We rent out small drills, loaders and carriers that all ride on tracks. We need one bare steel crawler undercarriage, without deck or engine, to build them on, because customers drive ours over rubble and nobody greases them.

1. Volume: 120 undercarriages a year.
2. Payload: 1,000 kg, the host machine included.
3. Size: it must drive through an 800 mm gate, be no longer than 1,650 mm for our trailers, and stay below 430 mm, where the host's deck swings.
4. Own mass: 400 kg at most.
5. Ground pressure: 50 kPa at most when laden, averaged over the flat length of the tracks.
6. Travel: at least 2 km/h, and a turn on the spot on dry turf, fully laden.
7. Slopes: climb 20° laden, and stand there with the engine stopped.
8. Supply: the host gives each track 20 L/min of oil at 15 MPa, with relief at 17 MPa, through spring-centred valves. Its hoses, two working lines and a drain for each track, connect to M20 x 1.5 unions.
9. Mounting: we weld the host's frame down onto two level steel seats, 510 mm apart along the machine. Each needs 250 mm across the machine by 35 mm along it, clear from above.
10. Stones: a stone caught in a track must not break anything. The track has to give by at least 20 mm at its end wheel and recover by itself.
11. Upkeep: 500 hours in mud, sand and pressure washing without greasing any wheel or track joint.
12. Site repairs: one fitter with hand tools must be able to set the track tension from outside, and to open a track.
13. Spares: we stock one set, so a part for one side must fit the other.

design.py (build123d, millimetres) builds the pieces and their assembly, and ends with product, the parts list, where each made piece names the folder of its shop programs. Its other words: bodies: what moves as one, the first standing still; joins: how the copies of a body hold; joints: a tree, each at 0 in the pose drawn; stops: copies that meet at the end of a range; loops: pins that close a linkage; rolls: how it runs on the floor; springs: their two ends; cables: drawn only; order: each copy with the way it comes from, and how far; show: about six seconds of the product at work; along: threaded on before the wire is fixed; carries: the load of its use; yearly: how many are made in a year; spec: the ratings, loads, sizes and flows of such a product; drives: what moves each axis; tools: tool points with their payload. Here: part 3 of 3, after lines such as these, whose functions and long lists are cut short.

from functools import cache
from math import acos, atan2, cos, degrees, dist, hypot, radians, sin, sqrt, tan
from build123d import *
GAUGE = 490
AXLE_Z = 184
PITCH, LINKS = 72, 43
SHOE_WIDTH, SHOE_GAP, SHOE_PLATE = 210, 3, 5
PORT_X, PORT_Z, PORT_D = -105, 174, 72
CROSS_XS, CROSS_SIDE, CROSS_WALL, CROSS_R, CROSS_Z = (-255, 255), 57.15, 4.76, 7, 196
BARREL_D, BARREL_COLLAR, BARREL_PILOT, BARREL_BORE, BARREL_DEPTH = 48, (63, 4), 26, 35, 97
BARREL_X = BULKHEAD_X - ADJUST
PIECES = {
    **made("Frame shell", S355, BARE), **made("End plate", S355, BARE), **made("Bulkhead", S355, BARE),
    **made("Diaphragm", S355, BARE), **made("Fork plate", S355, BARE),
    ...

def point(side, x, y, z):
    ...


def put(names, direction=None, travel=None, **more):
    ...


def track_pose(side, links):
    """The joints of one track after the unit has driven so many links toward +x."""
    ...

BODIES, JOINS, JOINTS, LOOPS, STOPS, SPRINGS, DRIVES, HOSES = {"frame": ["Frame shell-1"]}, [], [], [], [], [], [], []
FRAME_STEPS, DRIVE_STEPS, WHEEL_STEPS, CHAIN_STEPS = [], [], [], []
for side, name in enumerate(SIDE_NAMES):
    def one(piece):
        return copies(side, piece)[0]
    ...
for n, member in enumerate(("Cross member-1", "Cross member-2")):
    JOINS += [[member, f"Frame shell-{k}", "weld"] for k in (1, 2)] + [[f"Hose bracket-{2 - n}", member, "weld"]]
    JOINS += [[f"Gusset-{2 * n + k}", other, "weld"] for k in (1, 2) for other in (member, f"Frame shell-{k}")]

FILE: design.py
ORDER = [*FRAME_STEPS, put(["@near frame"]), put(["Cross member-1", "Cross member-2"], [0, 1, 0], 30), put(["@far frame"], [0, 1, 0], 30),
         put([f"Gusset-{k}" for k in (1, 2, 3, 4)], [0, 0, 1], 100), put(["Hose bracket-1", "Hose bracket-2"], [0, 0, 1], 110),
         *DRIVE_STEPS, *WHEEL_STEPS, *CHAIN_STEPS]
SHOW_LINKS, SHOW_STEPS = 4, 6
FORWARD = [k / SHOW_STEPS for k in range(SHOW_LINKS * SHOW_STEPS + 1)]
SHOW = [{"move": {"roll": links * PITCH, **track_pose(0, links), **track_pose(1, links)}, "seconds": 1 / 12, "steady": True}
        for links in (*FORWARD[1:], *FORWARD[-2::-1], *FORWARD[1:])]

product = {
    "name": "Steel crawler undercarriage",
    "yearly": 120,
    "pieces": PIECES, "bodies": BODIES, "joins": JOINS, "joints": JOINTS, "loops": LOOPS, "stops": STOPS, "springs": SPRINGS, "drives": DRIVES,
    # There are no electrics. Supply: the host's pump, 15 MPa and 2 x 20 L/min, through its two spring-centred spools.
    # Each motor: working lines A and B (DN10) from the unions on its hose bracket to its counterbalance valve, and a case drain (DN6).
    # Each brake: a pilot hose (DN6) from the shuttle in that valve to the port on the brake housing. Pressure in A or B releases it;
    # it closes when the spools centre or the host's stop unloads the pump.
    "cables": HOSES,
    "rolls": {"along": [1, 0, 0], "wheels": []},  # it crawls on its shoes, and no wheel touches the floor
    "tools": [{"on": "Cross member-1", "at": [0, 0, CROSS_Z + CROSS_SIDE / 2], "payload_kg": 1000}],  # the host's frame is welded to the bare tops of both members
    "carries": [{"on": ["Cross member-1", "Cross member-2"], "newtons": 9810}],
    "spec": {"size": [1465, GAUGE + SHOE_WIDTH, 388], "grams": 300000,
             "flows": [{"of": "grease", "bar": 240, "bore": 6, "in": point(side, PORT_X, 0, AXLE_Z), "out": point(side, BARREL_X - BARREL_DEPTH + 5, 0, AXLE_Z)}
                       for side in (0, 1)]},
    "order": ORDER, "show": SHOW,
}
